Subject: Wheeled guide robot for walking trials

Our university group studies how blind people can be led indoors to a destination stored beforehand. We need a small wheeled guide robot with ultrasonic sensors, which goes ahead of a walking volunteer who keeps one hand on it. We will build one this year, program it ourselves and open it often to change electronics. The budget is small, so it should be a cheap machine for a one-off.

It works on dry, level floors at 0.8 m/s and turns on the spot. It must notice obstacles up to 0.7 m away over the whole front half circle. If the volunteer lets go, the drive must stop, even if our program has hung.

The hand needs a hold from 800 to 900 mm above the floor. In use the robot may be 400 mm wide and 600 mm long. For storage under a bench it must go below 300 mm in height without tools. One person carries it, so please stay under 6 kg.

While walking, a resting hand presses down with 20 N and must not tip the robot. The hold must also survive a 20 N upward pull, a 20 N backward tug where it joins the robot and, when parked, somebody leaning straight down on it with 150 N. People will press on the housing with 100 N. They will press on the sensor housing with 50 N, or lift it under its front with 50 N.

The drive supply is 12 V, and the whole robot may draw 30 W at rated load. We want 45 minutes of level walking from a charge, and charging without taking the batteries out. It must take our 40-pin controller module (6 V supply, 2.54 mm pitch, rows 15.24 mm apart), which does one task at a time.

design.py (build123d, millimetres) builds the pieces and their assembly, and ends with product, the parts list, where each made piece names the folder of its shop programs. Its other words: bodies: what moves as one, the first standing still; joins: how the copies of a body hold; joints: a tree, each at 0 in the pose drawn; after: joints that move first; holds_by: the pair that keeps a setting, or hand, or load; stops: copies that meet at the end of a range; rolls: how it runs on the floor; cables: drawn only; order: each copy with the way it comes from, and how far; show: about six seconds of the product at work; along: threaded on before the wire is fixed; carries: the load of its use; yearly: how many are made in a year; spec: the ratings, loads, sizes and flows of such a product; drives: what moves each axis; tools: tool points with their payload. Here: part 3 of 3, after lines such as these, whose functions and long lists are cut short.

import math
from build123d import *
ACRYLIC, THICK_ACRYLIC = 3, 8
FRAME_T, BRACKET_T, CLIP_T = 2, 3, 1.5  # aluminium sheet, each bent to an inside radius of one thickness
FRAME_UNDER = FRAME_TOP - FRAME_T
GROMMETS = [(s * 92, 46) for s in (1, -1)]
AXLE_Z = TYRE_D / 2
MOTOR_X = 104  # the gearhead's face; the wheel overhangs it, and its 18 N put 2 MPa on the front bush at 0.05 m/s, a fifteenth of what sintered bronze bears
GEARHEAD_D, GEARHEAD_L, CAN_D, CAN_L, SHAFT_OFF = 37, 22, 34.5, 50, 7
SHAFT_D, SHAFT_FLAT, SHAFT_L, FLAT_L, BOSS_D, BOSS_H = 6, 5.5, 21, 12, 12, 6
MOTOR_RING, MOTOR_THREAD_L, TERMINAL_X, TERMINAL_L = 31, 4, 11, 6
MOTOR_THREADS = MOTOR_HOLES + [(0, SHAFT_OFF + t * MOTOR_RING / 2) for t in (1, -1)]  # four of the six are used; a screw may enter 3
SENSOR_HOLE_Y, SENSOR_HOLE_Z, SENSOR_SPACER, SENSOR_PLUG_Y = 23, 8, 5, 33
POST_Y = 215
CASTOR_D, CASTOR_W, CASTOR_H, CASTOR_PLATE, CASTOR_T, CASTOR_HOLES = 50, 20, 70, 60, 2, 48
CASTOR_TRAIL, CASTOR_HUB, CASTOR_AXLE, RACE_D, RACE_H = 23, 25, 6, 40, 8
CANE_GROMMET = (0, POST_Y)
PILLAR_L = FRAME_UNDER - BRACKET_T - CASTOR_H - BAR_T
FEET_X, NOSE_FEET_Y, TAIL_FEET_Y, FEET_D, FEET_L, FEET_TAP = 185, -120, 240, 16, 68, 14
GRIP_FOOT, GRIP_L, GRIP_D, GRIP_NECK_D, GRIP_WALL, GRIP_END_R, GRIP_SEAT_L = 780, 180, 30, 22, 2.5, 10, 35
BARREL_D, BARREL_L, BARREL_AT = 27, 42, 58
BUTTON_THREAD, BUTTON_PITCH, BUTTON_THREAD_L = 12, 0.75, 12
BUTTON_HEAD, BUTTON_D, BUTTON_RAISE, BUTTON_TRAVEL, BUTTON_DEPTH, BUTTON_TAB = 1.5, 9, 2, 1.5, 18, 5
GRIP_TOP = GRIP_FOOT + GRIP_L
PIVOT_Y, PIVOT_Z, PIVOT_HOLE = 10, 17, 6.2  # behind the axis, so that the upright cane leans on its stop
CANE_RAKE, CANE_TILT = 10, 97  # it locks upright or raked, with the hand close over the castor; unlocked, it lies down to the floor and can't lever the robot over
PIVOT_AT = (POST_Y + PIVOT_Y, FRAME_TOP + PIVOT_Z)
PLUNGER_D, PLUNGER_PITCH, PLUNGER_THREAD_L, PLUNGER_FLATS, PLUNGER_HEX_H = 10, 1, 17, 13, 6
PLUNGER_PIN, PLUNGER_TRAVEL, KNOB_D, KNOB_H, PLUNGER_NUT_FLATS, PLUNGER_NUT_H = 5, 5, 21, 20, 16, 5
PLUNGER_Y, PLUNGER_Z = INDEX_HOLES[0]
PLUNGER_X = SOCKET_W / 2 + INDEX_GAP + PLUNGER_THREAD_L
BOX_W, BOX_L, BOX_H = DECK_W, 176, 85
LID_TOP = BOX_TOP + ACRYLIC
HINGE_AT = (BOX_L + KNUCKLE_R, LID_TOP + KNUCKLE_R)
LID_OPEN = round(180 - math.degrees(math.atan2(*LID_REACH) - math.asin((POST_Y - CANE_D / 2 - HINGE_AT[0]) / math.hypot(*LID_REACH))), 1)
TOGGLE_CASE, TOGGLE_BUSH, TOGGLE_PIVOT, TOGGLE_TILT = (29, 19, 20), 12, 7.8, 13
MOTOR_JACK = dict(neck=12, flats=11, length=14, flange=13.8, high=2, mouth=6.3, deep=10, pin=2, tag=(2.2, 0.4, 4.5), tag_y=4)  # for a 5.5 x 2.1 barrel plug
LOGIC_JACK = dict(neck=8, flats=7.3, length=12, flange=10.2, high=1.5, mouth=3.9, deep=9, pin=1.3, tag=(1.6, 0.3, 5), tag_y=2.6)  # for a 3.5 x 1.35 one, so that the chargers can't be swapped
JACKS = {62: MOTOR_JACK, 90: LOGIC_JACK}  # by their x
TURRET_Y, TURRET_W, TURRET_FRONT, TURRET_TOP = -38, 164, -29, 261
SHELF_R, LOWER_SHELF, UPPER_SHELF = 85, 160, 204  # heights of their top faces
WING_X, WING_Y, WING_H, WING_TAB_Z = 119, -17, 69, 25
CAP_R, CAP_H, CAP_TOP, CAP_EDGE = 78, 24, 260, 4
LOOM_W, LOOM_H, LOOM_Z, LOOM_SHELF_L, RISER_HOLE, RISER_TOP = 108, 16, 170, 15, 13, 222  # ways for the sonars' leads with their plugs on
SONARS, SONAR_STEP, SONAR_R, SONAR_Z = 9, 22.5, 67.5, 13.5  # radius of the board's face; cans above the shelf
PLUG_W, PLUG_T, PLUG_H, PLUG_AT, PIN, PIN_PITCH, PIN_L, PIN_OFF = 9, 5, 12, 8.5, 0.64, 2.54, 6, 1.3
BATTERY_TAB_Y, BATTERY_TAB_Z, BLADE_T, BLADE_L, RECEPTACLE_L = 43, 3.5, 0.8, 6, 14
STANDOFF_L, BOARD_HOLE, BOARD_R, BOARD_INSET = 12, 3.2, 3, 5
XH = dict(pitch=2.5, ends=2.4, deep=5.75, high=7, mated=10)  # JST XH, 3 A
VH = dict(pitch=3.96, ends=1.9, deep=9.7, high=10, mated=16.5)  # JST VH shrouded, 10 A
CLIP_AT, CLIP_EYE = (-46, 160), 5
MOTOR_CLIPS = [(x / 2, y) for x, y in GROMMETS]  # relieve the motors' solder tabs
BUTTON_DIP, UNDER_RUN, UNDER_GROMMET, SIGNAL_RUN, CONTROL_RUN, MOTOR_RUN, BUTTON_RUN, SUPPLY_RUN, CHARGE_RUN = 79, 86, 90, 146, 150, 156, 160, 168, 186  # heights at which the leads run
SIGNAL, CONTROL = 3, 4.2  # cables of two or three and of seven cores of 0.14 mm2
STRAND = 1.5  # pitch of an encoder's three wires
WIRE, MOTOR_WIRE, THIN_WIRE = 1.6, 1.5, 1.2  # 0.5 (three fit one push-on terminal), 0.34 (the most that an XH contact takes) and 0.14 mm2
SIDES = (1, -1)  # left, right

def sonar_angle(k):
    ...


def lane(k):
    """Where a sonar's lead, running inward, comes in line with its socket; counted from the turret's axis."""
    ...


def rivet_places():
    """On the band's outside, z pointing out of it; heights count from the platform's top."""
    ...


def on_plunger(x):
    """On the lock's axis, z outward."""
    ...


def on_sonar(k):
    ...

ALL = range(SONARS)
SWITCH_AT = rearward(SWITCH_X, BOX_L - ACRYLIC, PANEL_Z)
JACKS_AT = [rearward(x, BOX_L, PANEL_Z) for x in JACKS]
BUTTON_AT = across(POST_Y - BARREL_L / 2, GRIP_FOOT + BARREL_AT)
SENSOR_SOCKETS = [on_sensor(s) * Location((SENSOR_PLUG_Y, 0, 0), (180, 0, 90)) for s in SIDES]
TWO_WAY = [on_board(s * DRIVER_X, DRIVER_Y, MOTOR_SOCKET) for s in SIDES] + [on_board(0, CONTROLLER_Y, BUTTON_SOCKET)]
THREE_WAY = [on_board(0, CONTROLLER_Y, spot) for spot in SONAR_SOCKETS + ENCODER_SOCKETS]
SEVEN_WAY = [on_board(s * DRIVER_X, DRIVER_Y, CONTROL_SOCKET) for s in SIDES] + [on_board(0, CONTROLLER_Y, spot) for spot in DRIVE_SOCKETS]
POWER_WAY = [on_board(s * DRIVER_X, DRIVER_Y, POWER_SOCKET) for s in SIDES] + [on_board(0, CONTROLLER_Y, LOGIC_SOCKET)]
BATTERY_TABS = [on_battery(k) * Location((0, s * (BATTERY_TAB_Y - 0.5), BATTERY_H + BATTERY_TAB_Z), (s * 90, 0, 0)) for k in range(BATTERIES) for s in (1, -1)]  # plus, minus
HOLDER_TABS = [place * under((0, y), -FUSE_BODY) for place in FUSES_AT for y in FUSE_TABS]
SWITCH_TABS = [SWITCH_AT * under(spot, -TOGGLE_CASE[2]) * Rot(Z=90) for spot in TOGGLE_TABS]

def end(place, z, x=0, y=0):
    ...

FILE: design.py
def lead(d, colour, *corners):
    """A lead in straight runs between corners, each bent to three and a half diameters' radius."""
    corners = [Vector(c) for c in corners]
    ways = [(b - a).normalized() for a, b in zip(corners, corners[1:])]
    through = [(corners[0], ways[0])]
    for corner, before, after in zip(corners[1:], ways, ways[1:]):
        cut = 3.5 * d * math.tan(math.radians(before.get_angle(after)) / 2)
        through += [(corner - before * cut, before), (corner + after * cut, after)]
    through.append((corners[-1], ways[-1]))
    kept = [p for p, q in zip(through, through[1:]) if (q[0] - p[0]).dot(p[1]) > 0.5 or (q[1] - p[1]).length > 0.01] + through[-1:]
    return {"d": d, "finish": colour + " plastic", "through": [["frame", [round(v, 2) for v in p], [round(v, 3) for v in way]] for p, way in kept]}


def sonar_lead(k):
    """Inward to its own lane, up through the shelf if it is of the lower row, then down the turret's duct to its socket."""
    start, stop = end(on_sonar(k), 0, y=PLUG_AT + PLUG_H - SIGNAL), end(THREE_WAY[k], XH["mated"])
    heights = [start.Z, RISER_TOP] if k % 2 else [start.Z]
    inward = [(stop.X, TURRET_Y + lane(k)[1], z) for z in heights if sonar_angle(k)]
    duct = [(stop.X, WING_Y, heights[-1]), (stop.X, WING_Y, LOOM_Z), (stop.X, stop.Y, LOOM_Z)]
    return lead(SIGNAL, "light grey", start, *inward, *duct, stop)


def above(point, z):
    return (*tuple(point)[:2], z)


def wheel_leads(i, s):
    """Motor pair, the encoder's three wires and the control lead of one side.

    Red runs from pin 1 to the motor's front tab on both sides. The motors face opposite ways, so that is the plus tab of one
    and the minus tab of the other, and one command rolls both wheels forward. Both encoder leads run pin to pin: ground, 5 V, signal.
    """
    gx, gy = GROMMETS[i]
    leads = []
    for t, colour in ((-1, "red"), (1, "black")):
        start = Vector(s * (MOTOR_X - GEARHEAD_L - CAN_L - TERMINAL_L), t * TERMINAL_X, AXLE_Z + SHAFT_OFF)
        stop, inner, hole = end(TWO_WAY[i], XH["mated"], x=t * XH["pitch"] / 2), s * (11 + 4 * t), (gx + t * 1.1, gy + 2.6)
        eye, dip = (gy - t * MOTOR_WIRE / 2, FRAME_UNDER - CLIP_EYE), UNDER_RUN - s * t
        to_the_clip = [start, (inner, start.Y, start.Z), (inner, *eye), (MOTOR_CLIPS[i][0] + s * 14, *eye)]
        leads.append(lead(MOTOR_WIRE, colour, *to_the_clip, (gx - s * 16, hole[1] - t * MOTOR_WIRE / 2, dip), above(hole, dip), above(hole, MOTOR_RUN), above(stop, MOTOR_RUN), stop))
    for t, colour in ((-1, "black"), (0, "red"), (1, "white")):
        start, stop = (end(place, XH["mated"], x=t * XH["pitch"]) for place in (SENSOR_SOCKETS[i], THREE_WAY[SONARS + i]))
        hole, riser = (gx - s * 1.8, gy - 1.8 + t * STRAND), (s * 88 - t * STRAND, start.Y + t * STRAND)
        leads.append(lead(THIN_WIRE, colour, start, (riser[0], start.Y, start.Z), above(riser, 72), above(hole, UNDER_GROMMET), above(hole, SIGNAL_RUN), above(stop, SIGNAL_RUN), stop))
    start, stop = end(SEVEN_WAY[i], XH["mated"]), end(SEVEN_WAY[2 + i], XH["mated"])
    leads.append(lead(CONTROL, "grey", start, above(start, CONTROL_RUN), above(stop, CONTROL_RUN), stop))
    return leads


def button_lead():
    """Soldered to the button on the bench, then dropped down the cane with its plug on. A loose bight under the tail pays out as the cane lies down."""
    stop, hole, eye = end(TWO_WAY[2], XH["mated"]), (GROMMETS[1][0] - 2.2, GROMMETS[1][1] - 1.6), FRAME_UNDER - CLIP_EYE
    in_the_cane = [["cane", [0, POST_Y, z], [0, 0, -1]] for z in (GRIP_FOOT + BARREL_AT, PIVOT_AT[1] - PIVOT_Z / 2)]
    bight = [above(CANE_GROMMET, FRAME_UNDER - 2 * BRACKET_T), above(CANE_GROMMET, BUTTON_DIP)]
    bight += [(x, CLIP_AT[1] - 6, BUTTON_DIP) for x in (0, CLIP_AT[0] / 2)] + [(CLIP_AT[0] / 2, CLIP_AT[1] + 18, UNDER_GROMMET)]
    through_the_clip = [(CLIP_AT[0], CLIP_AT[1] + 18, eye), (CLIP_AT[0], CLIP_AT[1] - 60, eye), (hole[0] + 10, hole[1] + 28, BUTTON_DIP), above(hole, BUTTON_DIP)]
    cable = lead(SIGNAL, "black", *bight, *through_the_clip, above(hole, BUTTON_RUN), above(stop, BUTTON_RUN), stop)
    return cable | {"through": in_the_cane + cable["through"]}


def supply_leads():
    """Each pack's plus passes its fuse to one pole of the main switch, which gives it to the boards or to its charging socket."""
    logic_plus, logic_minus, motor_plus, link_minus, link_plus, motor_minus = [end(place, RECEPTACLE_L) for place in BATTERY_TABS]
    motor_fuse_in, motor_fuse_out, logic_fuse_out, logic_fuse_in = [end(place, RECEPTACLE_L) for place in HOLDER_TABS]
    motor_in, motor_out, motor_charge, logic_in, logic_out, logic_charge = [end(place, RECEPTACLE_L) for place in SWITCH_TABS]
    plus, minus = ([end(place, VH["mated"], x=s * VH["pitch"] / 2) for place in POWER_WAY] for s in (-1, 1))
    pin, sleeve = ([end(place, -jack["length"] - jack["tag"][2], y=-n * jack["tag_y"]) for place, jack in zip(JACKS_AT, JACKS.values())] for n in (0, 1))
    turn = lambda point, y: (point.X, y, point.Z)
    wire = lambda colour, *corners: lead(WIRE, colour, *corners)
    return [
        wire("red", link_plus, turn(link_plus, 104), turn(link_minus, 104), link_minus),
        wire("red", motor_plus, turn(motor_plus, 142), (-14, 120, 180), (motor_fuse_in.X, 108, motor_fuse_in.Z), motor_fuse_in),
        wire("red", motor_fuse_out, turn(motor_fuse_out, 130), (motor_fuse_out.X + 8, 118, 153), (motor_in.X - 8, 118, 153), turn(motor_in, 130), motor_in),
        wire("red", motor_out, turn(motor_out, 128), (-52, 112, SUPPLY_RUN), (plus[0].X, 112, SUPPLY_RUN), above(plus[0], SUPPLY_RUN), plus[0]),
        wire("red", motor_out, turn(motor_out, 132), (-82, 122, 160), (plus[1].X, 130, 150), above(plus[1], 150), plus[1]),
        wire("black", motor_minus, turn(motor_minus, 140), (minus[0].X - 20, 150, 160), (minus[0].X, 150, 160), above(minus[0], 150), minus[0]),
        wire("black", motor_minus, turn(motor_minus, 142), (12, 130, 176), (-30, 146, 176), (-50, 143, 152), above(minus[1], 152), minus[1]),
        wire("orange", logic_plus, turn(logic_plus, 142), (-36, 114, 186), (-70, 114, 186), (logic_fuse_in.X, 114, logic_fuse_in.Z), logic_fuse_in),
        wire("orange", logic_fuse_out, turn(logic_fuse_out, 130), (logic_fuse_out.X + 6, 122, 180), (logic_in.X - 6, 122, 180), turn(logic_in, 130), logic_in),
        wire("orange", logic_out, turn(logic_out, 124), (logic_out.X, 100, 180), above(plus[2], 180), plus[2]),
        wire("black", logic_minus, turn(logic_minus, 104), (-46, 104, logic_minus.Z), (-46, 80, logic_minus.Z), above(minus[2], logic_minus.Z), minus[2]),
        wire("red", motor_charge, turn(motor_charge, 131), (-40, 124, SUPPLY_RUN), (pin[0].X, 124, SUPPLY_RUN), turn(pin[0], 144), pin[0]),
        wire("black", motor_minus, turn(motor_minus, 143), (42, 134, 174), (sleeve[0].X, 134, 174), turn(sleeve[0], 148), sleeve[0]),
        wire("orange", logic_charge, turn(logic_charge, 130), (-40, 130, CHARGE_RUN), (pin[1].X - 14, 130, CHARGE_RUN), turn(pin[1], 146), pin[1]),
        wire("black", logic_minus, turn(logic_minus, 102), (-12, 100, 176), (sleeve[1].X + 8, 100, 176), turn(sleeve[1], 150), sleeve[1]),
    ]


# ---------------------------------------------------------------- product


def copies(name, first, last=None):
    return [f"{name}-{n}" for n in range(first, (last or first) + 1)]


def made(name, material, finish, **more):
    return {name: {"folder": name.lower().replace(" ", "_"), "material": material, "finish": finish, **more}}


def bought(name, sold_as, material=None, finish=None, grams=None, **more):
    return {name: {"bought": sold_as, "finish": finish, **({"material": material, "grams": grams} if material else {}), **more}}


def thread(d, pitch, start, stop, male=False):
    return {"male": male, "d": d, "pitch": pitch, "from": list(start), "to": list(stop)}


def put(names, way, travel):
    return {"put": names, "from": list(way), "travel": travel}


def outward(k):
    return (math.sin(math.radians(sonar_angle(k))), -math.cos(math.radians(sonar_angle(k))), 0)


ABOVE, BELOW, FRONT, REAR = (0, 0, 1), (0, 0, -1), (0, -1, 0), (0, 1, 0)


def drive_steps(n, s):
    out, back = (s, 0, 0), (-s, 0, 0)
    return [
        {"put": [f"Gearmotor-{n}", f"Gearmotor shaft-{n}"], "path": [[-s * (SHAFT_L + 3), 0, 0], [0, -60, 0], [0, 0, -60]]},
        put(copies("Motor screw", 4 * n - 3, 4 * n), out, 25),
        put(copies("Sensor spacer", 2 * n - 1, 2 * n), out, 25),
        put([f"Encoder sensor-{n}", f"Encoder socket-{n}"], out, 30),
        put(copies("Sensor screw", 2 * n - 1, 2 * n), out, 25),
        put([f"Hub-{n}"], out, 30),
        put(copies("Set screw", 2 * n - 1, 2 * n), FRONT, 15),
        {"group": f"wheel {n}", "steps": [
            {"put": [f"Rim-{n}"]},
            put([f"Tyre-{n}", f"Tyre foam-{n}"], back, 55),
            put([f"Encoder disc-{n}"], back, 15),
            put(copies("Disc screw", 3 * n - 2, 3 * n), back, 15),
        ]},
        put([f"@wheel {n}"], out, 50),
        put([f"Wheel screw-{n}"], out, 30),
    ]


def shelf_steps(shelf, row, before_screws=()):
    ks = range(row, SONARS, 2)
    steps = [{"put": [shelf]}, put([f"Sonar mount-{k + 1}" for k in ks], ABOVE, 15), *before_screws, put([f"Mount screw-{k + 1}" for k in ks], BELOW, 15)]
    for k in ks:
        pair = (2 * k + 1, 2 * k + 2)
        steps += [put([f"Sonar board-{k + 1}", *copies("Sonar can", *pair), *copies("Sonar mesh", *pair)], outward(k), 30), put(copies("Sonar screw", *pair), outward(k), 25)]
    return steps + [put([f"Sonar plug-{k + 1}" for k in ks], ABOVE, 15)]


def wheel_body(n):
    return [f"{name}-{n}" for name in ("Gearmotor shaft", "Hub", "Rim", "Tyre", "Tyre foam", "Encoder disc", "Wheel screw")] + copies("Set screw", 2 * n - 1, 2 * n) + copies("Disc screw", 3 * n - 2, 3 * n)


def joined(names, other, how):
    return [[name, other, how] for name in names]


def paired(name, other, count, how, shift=0):
    return [[f"{name}-{n + shift}", f"{other}-{n}", how] for n in range(1, count + 1)]


SHEET, BAR = "aluminium 5052-H32", "aluminium 6061-T6"
BLACK, WHITE = "#101114 plastic", "#f4f5f7 plastic"
GEARMOTOR = "gear motor 37 mm, spur gearbox 20:1, 12 V, 3.4 W, 1.1 A, 170 rpm, 0.196 N m"
TYRE = "model truck tyre 104 x 52 with foam insert"

CASTOR = "swivel castor with a 50 mm nylon wheel, 70 high, four-hole plate, ball race, 50 kg"
SONAR = "ultrasonic ranging sensor module 40 kHz, 5 V 30 mA, three pins"
ENCODER = "reflective infrared wheel encoder sensor module, 5 V 20 mA, 7.8 kHz, open collector"
RIVET = "blind rivet 3.2 x 8, dome, aluminium, grip 3.5 to 5"
HINGE = "clear acrylic hinge 38 x 38"
BUTTON = "panel push button 12 mm, momentary, raised, 2 A"
PLUNGER = "index plunger M10x1, pin 5, travel 5, with rest position"
TOGGLE = "two-pole changeover toggle switch, M12 bush, six 6.3 mm tabs, 10 A"
CONTROLLER_PARTS = ["Controller module-1", "Two-way socket-3", *copies("Three-way socket", 1, 11), *copies("Seven-way socket", 3, 4), "Power socket-3"]
DRIVER_PARTS = {n: [f"{name} socket-{n}" for name in ("Two-way", "Seven-way", "Power")] + copies("Relay", 2 * n - 1, 2 * n) for n in (1, 2)}

product = {
    "name": "Wheeled guide robot with a sonar turret",
    "yearly": 1,  # a university prototype
    "pieces": {
        **made("Tray", SHEET, "aluminium"),
        **made("Band", SHEET, "aluminium"),
        **made("Tail plate", SHEET, "aluminium"),
        **made("Nose bar", SHEET, "aluminium"),
        **made("Tail bar", SHEET, "aluminium"),
        **made("Motor bracket", SHEET, "aluminium", threads=[thread(3, 0.5, (0, s * SENSOR_HOLE_Y, z), (-BRACKET_T, s * SENSOR_HOLE_Y, z)) for s in SIDES for z in (AXLE_Z - FRAME_UNDER + t * SENSOR_HOLE_Z for t in SIDES)]),
        **made("Shelf strut", SHEET, "aluminium"),
        **made("Battery strap", SHEET, "aluminium"),
        **made("Battery pad", "foam", "dark grey"),
        **made("Hub", BAR, "aluminium"),
        **made("Cane bracket", SHEET, "aluminium"),
        **made("Index bracket", SHEET, "aluminium", threads=[thread(PLUNGER_D, PLUNGER_PITCH, (0, PLUNGER_Y, PLUNGER_Z), (BRACKET_T, PLUNGER_Y, PLUNGER_Z))]),
        **made("Post socket", BAR, "aluminium"),
        **made("Post", BAR, "#6c757b anodised aluminium"),
        **made("Post tip", "acetal (POM)", WHITE),
        **made("Gliding foot", "acetal (POM)", BLACK, threads=[thread(6, 1, (0, 0, 0), (0, 0, -FEET_TAP))]),
        **made("Cane", BAR, "aluminium"),
        **made("Grip", "PA12", BLACK),
        **made("Rim", "PA12", "#3b3e40 plastic"),
        **made("Encoder disc", SHEET, "aluminium"),
        **made("Sonar mount", "PA12", BLACK),
        **made("Cap", "PA12", WHITE),
        **{k: v for name in ("Deck", "Front wall", "Rear wall", "Side wall", "Cleat", "Turret back", "Turret cheek") for k, v in made(name, "acrylic", BLACK).items()},
        **{k: v for name in ("Lid", "Turret foot", "Turret front") for k, v in made(name, "acrylic", WHITE).items()},
        **{k: v for name in ("Lower shelf", "Upper shelf", "Wing") for k, v in made(name, "acrylic", "clear").items()},
        **made("Controller board", "FR4", "green"),
        **made("Driver board", "FR4", "green"),
        **bought("Gearmotor", GEARMOTOR, "steel", "zinc steel", 280, threads=[thread(3, 0.5, (x, y, 0), (x, y, -MOTOR_THREAD_L)) for x, y in MOTOR_THREADS]),
        **bought("Gearmotor shaft", GEARMOTOR, "steel", "steel", 7),
        **bought("Tyre", TYRE, "rubber", "#2c3037 rubber", 85),
        **bought("Tyre foam", TYRE, "foam", "grey", 8),
        **bought("Encoder sensor", ENCODER, "FR4", "dark green", 3),
        **bought("Encoder socket", ENCODER, "PA66", WHITE, 0.4),
        **bought("Castor plate", CASTOR, "zinc steel", "zinc steel", 86),
        **bought("Castor fork", CASTOR, "zinc steel", "zinc steel", 93),
        **bought("Castor wheel", CASTOR, "PA6", "grey", 26),
        **bought("Sonar board", SONAR, "FR4", "#24393c plastic", 4.4),
        **bought("Sonar can", SONAR, "aluminium", "aluminium", 2.2),
        **bought("Sonar mesh", SONAR, "steel", "#3c4148 paint", 0.1),
        **bought("Hinge wall leaf", HINGE, "acrylic", "clear", 2.8),
        **bought("Hinge lid leaf", HINGE, "acrylic", "clear", 2.4),
        **bought("Run button body", BUTTON, "stainless steel 304", "stainless steel", 5, threads=[thread(BUTTON_THREAD, BUTTON_PITCH, (0, 0, 0), (0, 0, -BUTTON_THREAD_L), True)]),
        **bought("Run button", BUTTON, "stainless steel 304", "stainless steel", 0.8),
        **bought("Button nut", "panel nut M12 x 0.75, 14 across flats", "brass", "nickel", 1.1, threads=[thread(BUTTON_THREAD, BUTTON_PITCH, (0, 0, 0), (0, 0, 3))]),
        **bought("Grip plug", "hole plug 20 mm, flat head 24, panel 0.8 to 3.2", "PA66", "black plastic", 1.2),
        **bought("Friction washer", "plastic washer M6, 6.4 x 18 x 1.6, wide, nylon", "PA66", WHITE, 0.4),
        **bought("Pivot washer", "large washer ISO 7093 M6, 6.4 x 18 x 1.6", "steel", "zinc steel", 2.8),
        **bought("Disc spring", "disc spring DIN 2093 A, 12.5 x 6.2 x 0.7, 660 N", "spring steel 51CrV4", "phosphated, dark grey", 0.5, flexible=True),
        **bought("Index plunger", PLUNGER, "zinc steel", "zinc steel", 10, threads=[thread(PLUNGER_D, PLUNGER_PITCH, (0, 0, -1), (0, 0, -PLUNGER_THREAD_L), True)]),
        **bought("Index pin", PLUNGER, "steel pin, blackened, with a pa6 knob", "black", 10),
        **bought("Main switch", TOGGLE, "thermoset plastic", "black plastic", 23, threads=[thread(12, 1, (0, 0, 0.5), (0, 0, TOGGLE_BUSH), True)]),
        **bought("Main switch lever", TOGGLE, "brass", "chrome", 5.5),
        **bought("Fuse holder", "panel fuse holder 5 x 20, 10 A, with its fuse (slow, 4 A for the motors, 1 A for the controller)", "thermoset plastic", "black plastic", 6, threads=[thread(12, 1, (0, 0, 0), (0, 0, -10), True)]),
        **bought("Panel nut", "panel nut M12 x 1, 14 across flats", "brass", "nickel", 1.2, threads=[thread(12, 1, (0, 0, 0), (0, 0, 2.5))]),
        **bought("Motor charge socket", "panel charging socket for a 5.5 x 2.1 barrel plug, M12, 24 V 1 A", "PA6-GF30", "black plastic", 2.4, threads=[thread(MOTOR_JACK["neck"], 1, (0, 0, 0), (0, 0, -MOTOR_JACK["length"]), True)]),
        **bought("Logic charge socket", "panel charging socket for a 3.5 x 1.35 barrel plug, M8, 12 V 1 A", "PA6-GF30", "black plastic", 1, threads=[thread(LOGIC_JACK["neck"], 0.75, (0, 0, 0), (0, 0, -LOGIC_JACK["length"]), True)]),
        **bought("Small panel nut", "panel nut M8 x 0.75, 10 across flats", "brass", "nickel", 0.6, threads=[thread(LOGIC_JACK["neck"], 0.75, (0, 0, 0), (0, 0, 2))]),
        **bought("Battery", "sealed lead-acid battery 6 V 1.2 Ah, 97 x 25 x 52, rechargeable", "ABS", "#34373b plastic", 290),
        **bought("Controller module", "BASIC Stamp 2p40 controller module in a 40-pin socket, 6 V 45 mA", "FR4", "#c9a227 plastic", 12),
        **bought("Relay", "changeover relay for circuit boards, 12 V 33 mA coil, 10 A, 22.5 x 16.5 x 19", "thermoset plastic", "black plastic", 12),
        **{k: v for name, ways in (("Two", 2), ("Three", 3), ("Seven", 7)) for k, v in (bought(f"{name}-way socket", f"JST XH header, {ways} ways, 3 A", "PA66", WHITE, 0.12 * ways) | bought(f"{name}-way plug", f"JST XH crimp plug, {ways} ways, 3 A", "PA66", WHITE, 0.12 * ways)).items()},
        **bought("Power socket", "JST VH shrouded header, 2 ways, 10 A", "PA66", WHITE, 0.7),
        **bought("Power plug", "JST VH crimp plug, 2 ways, 10 A", "PA66", WHITE, 1),
        **bought("Sonar plug", "insulation-displacement plug 2.54 mm, 3 ways, side entry, 3 A", "PA66", WHITE, 0.5),
        **bought("Narrow receptacle", "insulated push-on terminal 4.8 mm, 10 A", "brass", "red plastic", 0.6),
        **bought("Wide receptacle", "insulated push-on terminal 6.3 mm, 15 A", "brass", "red plastic", 0.8),
        **bought("Grommet", "rubber grommet for a 16 mm hole, 16 x 12, 2 mm panel", "rubber", "black rubber", 1.44, flexible=True),
        **bought("Cable clip", "self-adhesive nylon cable clip 16 x 16", "PA66", WHITE, 0.7),
        **bought("Rivet", RIVET, "aluminium AlMg3.5", "aluminium", 0.19, set=True),
        **bought("Rivet mandrel", RIVET, "mild steel", "zinc steel", 0.22, set=True),
        **bought("Flange nut", "serrated flange nut M4, class 8, zinc plated", "steel", "zinc steel", 1.46, threads=[thread(4, 0.7, (0, 0, 0), (0, 0, 4.6))]),
        **bought("Lock nut", "nylon-insert flange nut M4, smooth, zinc plated", "steel", "zinc steel", 1.6, threads=[thread(4, 0.7, (0, 0, 0), (0, 0, 4.6))]),
        **bought("Deck washer", "plastic washer M3, 3.2 x 9 x 0.8, wide, nylon", "PA66", "#b9bcbf plastic", 0.05),
        **bought("Turret washer", "plastic washer M4, 4.3 x 12 x 1, wide, nylon", "PA66", WHITE, 0.11),
        **bought("Standoff", "brass hexagon standoff M3, 12 long, tapped both ends", "brass", "brass", 2.1, threads=[thread(3, 0.5, (0, 0, z), (0, 0, STANDOFF_L / 2)) for z in (0, STANDOFF_L)]),
        **bought("Castor pillar", "brass hexagon standoff M6, 25 long, tapped both ends", "brass", "brass", 13.8, threads=[thread(6, 1, (0, 0, z), (0, 0, PILLAR_L / 2)) for z in (0, PILLAR_L)]),
        **bought("Bar pillar", "aluminium hexagon standoff M4, 25 long, tapped both ends", "aluminium", "aluminium", 2, threads=[thread(4, 0.7, (0, 0, z), (0, 0, PILLAR_L / 2)) for z in (0, PILLAR_L)]),
        **bought("Sensor spacer", "aluminium round spacer M3 x 5, plain, outside 6", "aluminium", "aluminium", 0.3),
        **{k: v for name, sold_as in {
            "Board stud": "STUD M3x10", "Short stud": "STUD M4x12", "Turret stud": "STUD M4x15", "Cleat stud": "STUD M4x20", "Clinch nut": "CLINCH M3",
            "Deck screw": "ISO7380 M3x8", "Turret screw": "ISO7380 M4x12", "Wheel screw": "ISO7380 M4x12", "Castor screw": "ISO7380 M6x16", "Foot screw": "ISO7380 M6x16", "Bar screw": "ISO7380 M4x12", "Socket bolt": "ISO7380 M6x20",
            "Pivot bolt": "ISO4762 M6x45", "Pivot nut": "ISO7040 M6", "Plunger nut": "ISO4035 M10x1",
            "Motor screw": "ISO7045 M3x6", "Board screw": "ISO7045 M3x6", "Sensor screw": "ISO7045 M3x10", "Strut screw": "ISO7045 M2x6", "Strut nut": "ISO4032 M2", "Set screw": "ISO4026 M4x6",
            "Disc screw": "TAPPING 2.2x9.5", "Sonar screw": "TAPPING 2.2x9.5", "Mount screw": "TAPPING 2.9x13", "Cap screw": "TAPPING 2.9x16",
        }.items() for k, v in bought(name, sold_as, finish="zinc steel").items()},
    },
    "bodies": {
        "frame": ["Tray-1"],
        "left wheel": wheel_body(1),
        "right wheel": wheel_body(2),
        "castor fork": ["Castor fork-1"],
        "castor wheel": ["Castor wheel-1"],
        "lid": ["Lid-1", *copies("Hinge lid leaf", 1, 2)],
        "cane": ["Post socket-1", *copies("Set screw", 5, 6), "Post-1", "Post tip-1", "Cane-1", "Grip-1", "Grip plug-1", "Run button body-1", "Button nut-1"],
        "index pin": ["Index pin-1"],
        "run button": ["Run button-1"],
        "switch lever": ["Main switch lever-1"],
    },
    "joins": [
        # clinched: the sheet flows into their ribs and grooves
        *joined(copies("Board stud", 1, 14) + copies("Short stud", 1, 16) + copies("Turret stud", 1, 2) + copies("Cleat stud", 1, 4) + copies("Clinch nut", 1, 4), "Tray-1", "press"),
        *joined(copies("Grommet", 1, 3), "Tray-1", "snap"),
        ["Grip plug-1", "Grip-1", "snap"], ["Post tip-1", "Cane-1", "press"],
        *joined(["Post-1", "Grip-1"], "Cane-1", "glue"),  # epoxy, each against a shoulder
        *joined(copies("Cable clip", 1, 3), "Tray-1", "glue"),
        ["Battery pad-1", "Battery strap-1", "glue"],
        *paired("Tyre", "Rim", 2, "glue"),
        # removable thread locker on what turns or shakes, besides the thread itself
        *paired("Wheel screw", "Hub", 2, "glue"), *joined(copies("Set screw", 1, 2), "Hub-1", "glue"), *joined(copies("Set screw", 3, 4), "Hub-2", "glue"),
        *joined(copies("Motor screw", 1, 4), "Gearmotor-1", "glue"), *joined(copies("Motor screw", 5, 8), "Gearmotor-2", "glue"),
        *paired("Castor screw", "Castor pillar", 4, "glue"), *paired("Socket bolt", "Castor pillar", 4, "glue"),
        *paired("Bar screw", "Bar pillar", 6, "glue"),
        # acrylic to acrylic: solvent cement, after the cut sheets are annealed
        *joined(copies("Side wall", 1, 2) + copies("Cleat", 1, 2), "Front wall-1", "glue"),
        *joined(copies("Side wall", 1, 2) + copies("Cleat", 3, 4) + copies("Hinge wall leaf", 1, 2), "Rear wall-1", "glue"),
        *paired("Cleat", "Side wall", 2, "glue"), *paired("Cleat", "Side wall", 2, "glue", 2),
        *joined(copies("Hinge lid leaf", 1, 2), "Lid-1", "glue"),
        *joined(["Turret foot-1", "Lower shelf-1", "Upper shelf-1", *copies("Turret cheek", 1, 2)], "Turret front-1", "glue"),
        *joined(["Turret foot-1", "Upper shelf-1", *copies("Turret cheek", 1, 2)], "Turret back-1", "glue"),
        *paired("Wing", "Turret cheek", 2, "glue"),
        # as the sonars are sold; a rivet's body closes on its mandrel's head as it is set
        *[[f"Sonar can-{2 * k + n}", f"Sonar board-{k + 1}", "solder"] for k in ALL for n in (1, 2)],
        *paired("Sonar mesh", "Sonar can", 2 * SONARS, "crimp"), *paired("Rivet mandrel", "Rivet", len(rivet_places()), "crimp"),
        *joined(CONTROLLER_PARTS, "Controller board-1", "solder"),  # only the module's socket is soldered, and the module plugs into it
        *joined(DRIVER_PARTS[1], "Driver board-1", "solder"), *joined(DRIVER_PARTS[2], "Driver board-2", "solder"),
        # plugs and push-on terminals grip by spring contacts, and pull off by hand
        *paired("Sonar plug", "Sonar board", SONARS, "press"),
        *paired("Two-way plug", "Two-way socket", 3, "press"), *paired("Three-way plug", "Three-way socket", 11, "press"), *paired("Three-way plug", "Encoder socket", 2, "press", 11),
        *paired("Seven-way plug", "Seven-way socket", 4, "press"), *paired("Power plug", "Power socket", 3, "press"),
        *[[f"Narrow receptacle-{n + 1}", f"Battery-{n // 2 + 1}" if n < 6 else f"Fuse holder-{n // 2 - 2}", "press"] for n in range(10)],
        *joined(copies("Wide receptacle", 1, 6), "Main switch-1", "press"),
    ],
    "joints": [
        {"name": "left wheel", "type": "hinge", "on": "frame", "moves": "left wheel", "at": [MOTOR_X, 0, AXLE_Z], "axis": [1, 0, 0]},
        {"name": "right wheel", "type": "hinge", "on": "frame", "moves": "right wheel", "at": [-MOTOR_X, 0, AXLE_Z], "axis": [1, 0, 0]},
        {"name": "castor swivel", "type": "hinge", "on": "frame", "moves": "castor fork", "at": [0, POST_Y, CASTOR_H - RACE_H], "axis": [0, 0, 1]},
        {"name": "castor wheel", "type": "hinge", "on": "castor fork", "moves": "castor wheel", "at": [0, POST_Y + CASTOR_TRAIL, CASTOR_D / 2], "axis": [1, 0, 0]},
        {"name": "lid", "type": "hinge", "on": "frame", "moves": "lid", "at": [0, *HINGE_AT], "axis": [-1, 0, 0], "range": [0, LID_OPEN], "holds_by": "hand"},
        {"name": "cane", "type": "hinge", "on": "frame", "moves": "cane", "at": [0, *PIVOT_AT], "axis": [-1, 0, 0], "range": [0, CANE_TILT], "after": {"index pin": PLUNGER_TRAVEL}, "holds_by": ["Index pin-1", "Post socket-1"]},
        {"name": "index pin", "type": "slide", "on": "frame", "moves": "index pin", "at": list(on_plunger(PLUNGER_X).position), "axis": [1, 0, 0], "range": [0, PLUNGER_TRAVEL]},
        {"name": "run button", "type": "slide", "on": "cane", "moves": "run button", "at": list(BUTTON_AT.position), "axis": list(REAR), "range": [0, BUTTON_TRAVEL]},
        {"name": "main switch", "type": "hinge", "on": "frame", "moves": "switch lever", "at": list(end(SWITCH_AT, TOGGLE_PIVOT)), "axis": [0, 0, -1], "range": [0, 2 * TOGGLE_TILT]},
    ],
    "stops": [
        {"joint": "lid", "at": 0, "between": ["Lid-1", "Front wall-1"]}, {"joint": "lid", "at": LID_OPEN, "between": ["Lid-1", "Cane-1"]},
        *[{"joint": "cane", "at": tilt, "between": ["Post socket-1", "Tray-1"]} for tilt in (0, CANE_TILT)],
    ],
    # The peak is an estimate: twice the rating, the least that a brushed motor gives at a standstill.
    "drives": [{"joint": f"{side} wheel", "by": [f"Gearmotor-{n}", f"Gearmotor shaft-{n}"], "rated": 0.196, "peak": 0.39, "speed": 170 * 6, "brake": False} for n, side in ((1, "left"), (2, "right"))],
    "rolls": {"along": [0, -1, 0], "wheels": [["left wheel", "Tyre-1"], ["right wheel", "Tyre-2"], ["castor wheel", "Castor wheel-1"]]},
    "tools": [{"on": "Grip-1", "at": [0, POST_Y, GRIP_TOP], "payload_kg": 2}],
    "carries": [{"on": ["Grip-1"], "newtons": 20}],
    # Rails. 12 V, 0.9 A on a level floor and 2.3 A at full load, slow 4 A fuse against shorts: batteries 2 and 3 in series, fuse holder 1, one pole of the main switch, both driver boards.
    # 6 V, 0.4 A, 1 A fuse: battery 1, fuse holder 2, the other pole, the controller board. The control leads join both grounds.
    # 5 V, 0.33 A: the controller board's regulator, for its motion chip, nine sonars (30 mA each) and two encoders (20 mA each), ground, 5 V and signal to each.
    # Charging, 14.4 V and 7.2 V at 0.36 A from lead-acid plug chargers: with the main switch off, each pack lies on its own socket through its fuse, and nothing can drive.
    # The motion chip watches both packs: it beeps from 1.9 V a cell and stops the motors at 1.75.
    # Motors, 1.1 A each and about 2.2 A stalled: a red and a black wire from their driver board, where two relays choose the direction and a MOSFET sets the speed.
    # The motion chip cuts a motor that draws over 1.5 A for a second; behind it each has a resettable fuse that holds 1.1 A and trips by 1.95.
    # Controller to each driver: seven cores (ground, run, forward, reverse, PWM, current, battery). There is no brake: released relays short the motor.
    # Hold-to-run button, 70 mA: two cores down the cane. All relay coils and both speed inputs return through it, so that letting go cuts both drives without the controller.
    "cables": [*[sonar_lead(k) for k in ALL], *wheel_leads(0, 1), *wheel_leads(1, -1), button_lead(), *supply_leads()],
    "order": [
        {"put": ["Tray-1"]},
        put(copies("Board stud", 1, 14) + copies("Short stud", 9, 10) + copies("Turret stud", 1, 2) + copies("Cleat stud", 1, 4) + copies("Clinch nut", 1, 4), BELOW, 30),
        put(copies("Short stud", 1, 8) + copies("Short stud", 11, 16), ABOVE, 20),
        put(copies("Grommet", 1, 3), BELOW, 10),
        put(["Band-1"], BELOW, 30),
        # the band springs onto the flanges, and each rivet's hole is cleared through both with the drill before it is set
        *[put([f"Rivet-{n}", f"Rivet mandrel-{n}"], place.z_axis.direction, 15) for n, place in enumerate(rivet_places(), 1)],
        put(copies("Motor bracket", 1, 2) + ["Tail plate-1"] + copies("Cable clip", 1, 3), BELOW, 30),
        put(copies("Flange nut", 1, 8), BELOW, 20),
        {"group": "cane hinge", "steps": [
            {"put": ["Post socket-1"]},
            *[put([name], (1, 0, 0), 15) for name in ("Friction washer-1", "Index bracket-1", "Pivot washer-1", "Disc spring-1")],
            *[put([name], (-1, 0, 0), 15) for name in ("Friction washer-2", "Cane bracket-1", "Pivot washer-2", "Disc spring-2")],
            put(["Pivot bolt-1"], (1, 0, 0), 50),
            put(["Pivot nut-1"], (-1, 0, 0), 15),
        ]},
        put(["@cane hinge"], ABOVE, 20),
        put(copies("Castor pillar", 1, 4) + copies("Bar pillar", 5, 6), BELOW, 20),
        put(copies("Socket bolt", 1, 4), ABOVE, 65),
        put(["Tail bar-1"], BELOW, 20),
        put(copies("Bar screw", 5, 6), BELOW, 20),
        put(["Castor plate-1", "Castor fork-1", "Castor wheel-1"], BELOW, 20),
        put(copies("Castor screw", 1, 4), BELOW, 20),
        *drive_steps(1, 1), *drive_steps(2, -1),
        put(copies("Bar pillar", 1, 4), BELOW, 20),
        put(["Nose bar-1"], BELOW, 20),
        put(copies("Bar screw", 1, 4), BELOW, 20),
        put(copies("Gliding foot", 1, 4), BELOW, 20),
        put(copies("Foot screw", 1, 4), ABOVE, 25),
        {"group": "cane", "steps": [
            {"put": ["Cane-1"]},
            put(["Post tip-1"], BELOW, 80),
            put(["Post-1"], BELOW, 45),
            put(["Grip-1"], ABOVE, 40),
            put(["Run button body-1", "Run button-1"], FRONT, 30),
            put(["Button nut-1"], REAR, 45),
            put(["Grip plug-1"], REAR, 15),
        ]},
        put(["Deck-1"], ABOVE, 70),
        put(["@cane"], ABOVE, 45),
        put(copies("Set screw", 5, 6), FRONT, 15),
        {"group": "plunger", "steps": [{"put": ["Index plunger-1", "Index pin-1"]}, put(["Plunger nut-1"], (-1, 0, 0), 20)]},
        put(["@plunger"], (1, 0, 0), 20),
        put(copies("Deck washer", 1, 4), ABOVE, 10),
        put(copies("Deck screw", 1, 4) + copies("Standoff", 1, 14), ABOVE, 20),
        {"group": "box", "steps": [
            {"put": ["Front wall-1"]},
            put(copies("Side wall", 1, 2), REAR, 15),
            put(["Rear wall-1"], REAR, 15),
            put(copies("Cleat", 1, 4), BELOW, 15),
        ]},
        put(["@box"], ABOVE, 50),
        put(copies("Lock nut", 1, 4), ABOVE, 90),
        {"group": "lower row", "steps": shelf_steps("Lower shelf-1", 1)},
        {"group": "upper row", "steps": shelf_steps("Upper shelf-1", 0, [put(["Shelf strut-1"], BELOW, 15)])},
        {"group": "turret", "steps": [
            {"put": ["Turret foot-1"]},
            put(["Turret front-1"], ABOVE, 15),
            put(["Turret back-1"], REAR, 15),
            put(["Turret cheek-1"], (1, 0, 0), 15), put(["Turret cheek-2"], (-1, 0, 0), 15),
            put(["Wing-1"], (1, 0, 0), 15), put(["Wing-2"], (-1, 0, 0), 15),
            put(["@lower row"], FRONT, 20),
            put(["@upper row"], ABOVE, 80),
            put(copies("Strut screw", 1, 2), BELOW, 15),
            {"put": copies("Strut nut", 1, 2), "path": [[0, 0, 5], [0, -20, 0]]},
        ]},
        put(["@turret"], ABOVE, 100),
        put(copies("Lock nut", 5, 6), ABOVE, 160),
        put(copies("Turret washer", 1, 2), REAR, 10),
        put(copies("Turret screw", 1, 2), REAR, 20),
        put(["Cap-1"], ABOVE, 30),
        put(copies("Cap screw", 1, 2), REAR, 25),
        {"group": "controller", "steps": [{"put": ["Controller board-1"]}, put(CONTROLLER_PARTS, ABOVE, 15)]},
        *[{"group": f"driver {n}", "steps": [{"put": [f"Driver board-{n}"]}, put(DRIVER_PARTS[n], ABOVE, 15)]} for n in (1, 2)],
        put(["@controller"], ABOVE, 150), put(["@driver 1"], ABOVE, 90), put(["@driver 2"], ABOVE, 90),
        put(copies("Board screw", 1, 14), ABOVE, 90),
        *[put([f"Battery-{n}"], ABOVE, 100) for n in (1, 2, 3)],
        {"group": "strap", "steps": [{"put": ["Battery strap-1"]}, put(["Battery pad-1"], BELOW, 55)]},
        put(["@strap"], ABOVE, 100),
        put(copies("Flange nut", 9, 10), ABOVE, 100),
        put(copies("Two-way plug", 1, 3) + copies("Three-way plug", 1, 11) + copies("Seven-way plug", 1, 4) + copies("Power plug", 1, 3), ABOVE, 80),
        put(["Three-way plug-12"], (-1, 0, 0), 15), put(["Three-way plug-13"], (1, 0, 0), 15),
        {"put": ["Main switch-1", "Main switch lever-1"], "path": [[0, -TOGGLE_BUSH - 1, 0], [2, 0, 0], [0, -20, 0], [0, 0, 50]]},
        {"put": ["Panel nut-1"], "path": [[0, TOGGLE_BUSH - 2, 0], [-2, 0, 0], [0, 20, 0]]},
        put(copies("Fuse holder", 1, 2) + ["Motor charge socket-1", "Logic charge socket-1"], REAR, 40),
        put(copies("Panel nut", 2, 4) + ["Small panel nut-1"], FRONT, 35),
        put([f"Narrow receptacle-{n}" for n in (1, 3, 6, 7, 8, 9, 10)] + copies("Wide receptacle", 1, 6), FRONT, 10),
        put([f"Narrow receptacle-{n}" for n in (2, 4, 5)], REAR, 8),
        put(["Lid-1"], (0, 0.2, 1), 80),
        *[put([f"Hinge wall leaf-{n}", f"Hinge lid leaf-{n}"], (0, 1, 1), 25) for n in (1, 2)],
    ],
    "show": [
        {"move": {"lid": 90}, "seconds": 0.6},
        {"move": {"lid": 0, "main switch": 2 * TOGGLE_TILT, "index pin": PLUNGER_TRAVEL}, "seconds": 0.6},
        {"move": {"cane": CANE_RAKE}, "seconds": 0.4},
        {"move": {"index pin": 0}, "seconds": 0.2},
        {"move": {"run button": BUTTON_TRAVEL}, "seconds": 0.2},
        {"move": {"roll": 350}, "seconds": 1},
        {"move": {"roll": 700}, "seconds": 1},
        {"move": {"roll": 640, "castor swivel": 180}, "seconds": 0.5},
        {"move": {"roll": 400}, "seconds": 0.8},
        {"move": {"run button": 0, "index pin": PLUNGER_TRAVEL}, "seconds": 0.3},
        {"move": {"cane": CANE_TILT}, "seconds": 1},
    ],
    "spec": {
        "grams": 5500,
        "volts": 12,
        "watts": 30,
        "loads": [
            {"on": "Grip-1", "newtons": 20, "way": list(ABOVE), "at": [0, POST_Y, GRIP_TOP]},
            {"on": "Post socket-1", "newtons": 20, "way": list(REAR), "at": [0, *PIVOT_AT]},
            {"on": "Grip-1", "newtons": 150, "way": list(BELOW), "at": [0, POST_Y, GRIP_TOP]},
            {"on": "Lid-1", "newtons": 100, "way": list(BELOW), "at": [0, BOX_L / 2, LID_TOP]},
            {"on": "Cap-1", "newtons": 50, "way": list(BELOW), "at": [0, TURRET_Y, CAP_TOP]},
            {"on": "Lower shelf-1", "newtons": 50, "way": list(ABOVE), "at": [0, TURRET_Y - SONAR_R, LOWER_SHELF - ACRYLIC]},
        ],
    },
}
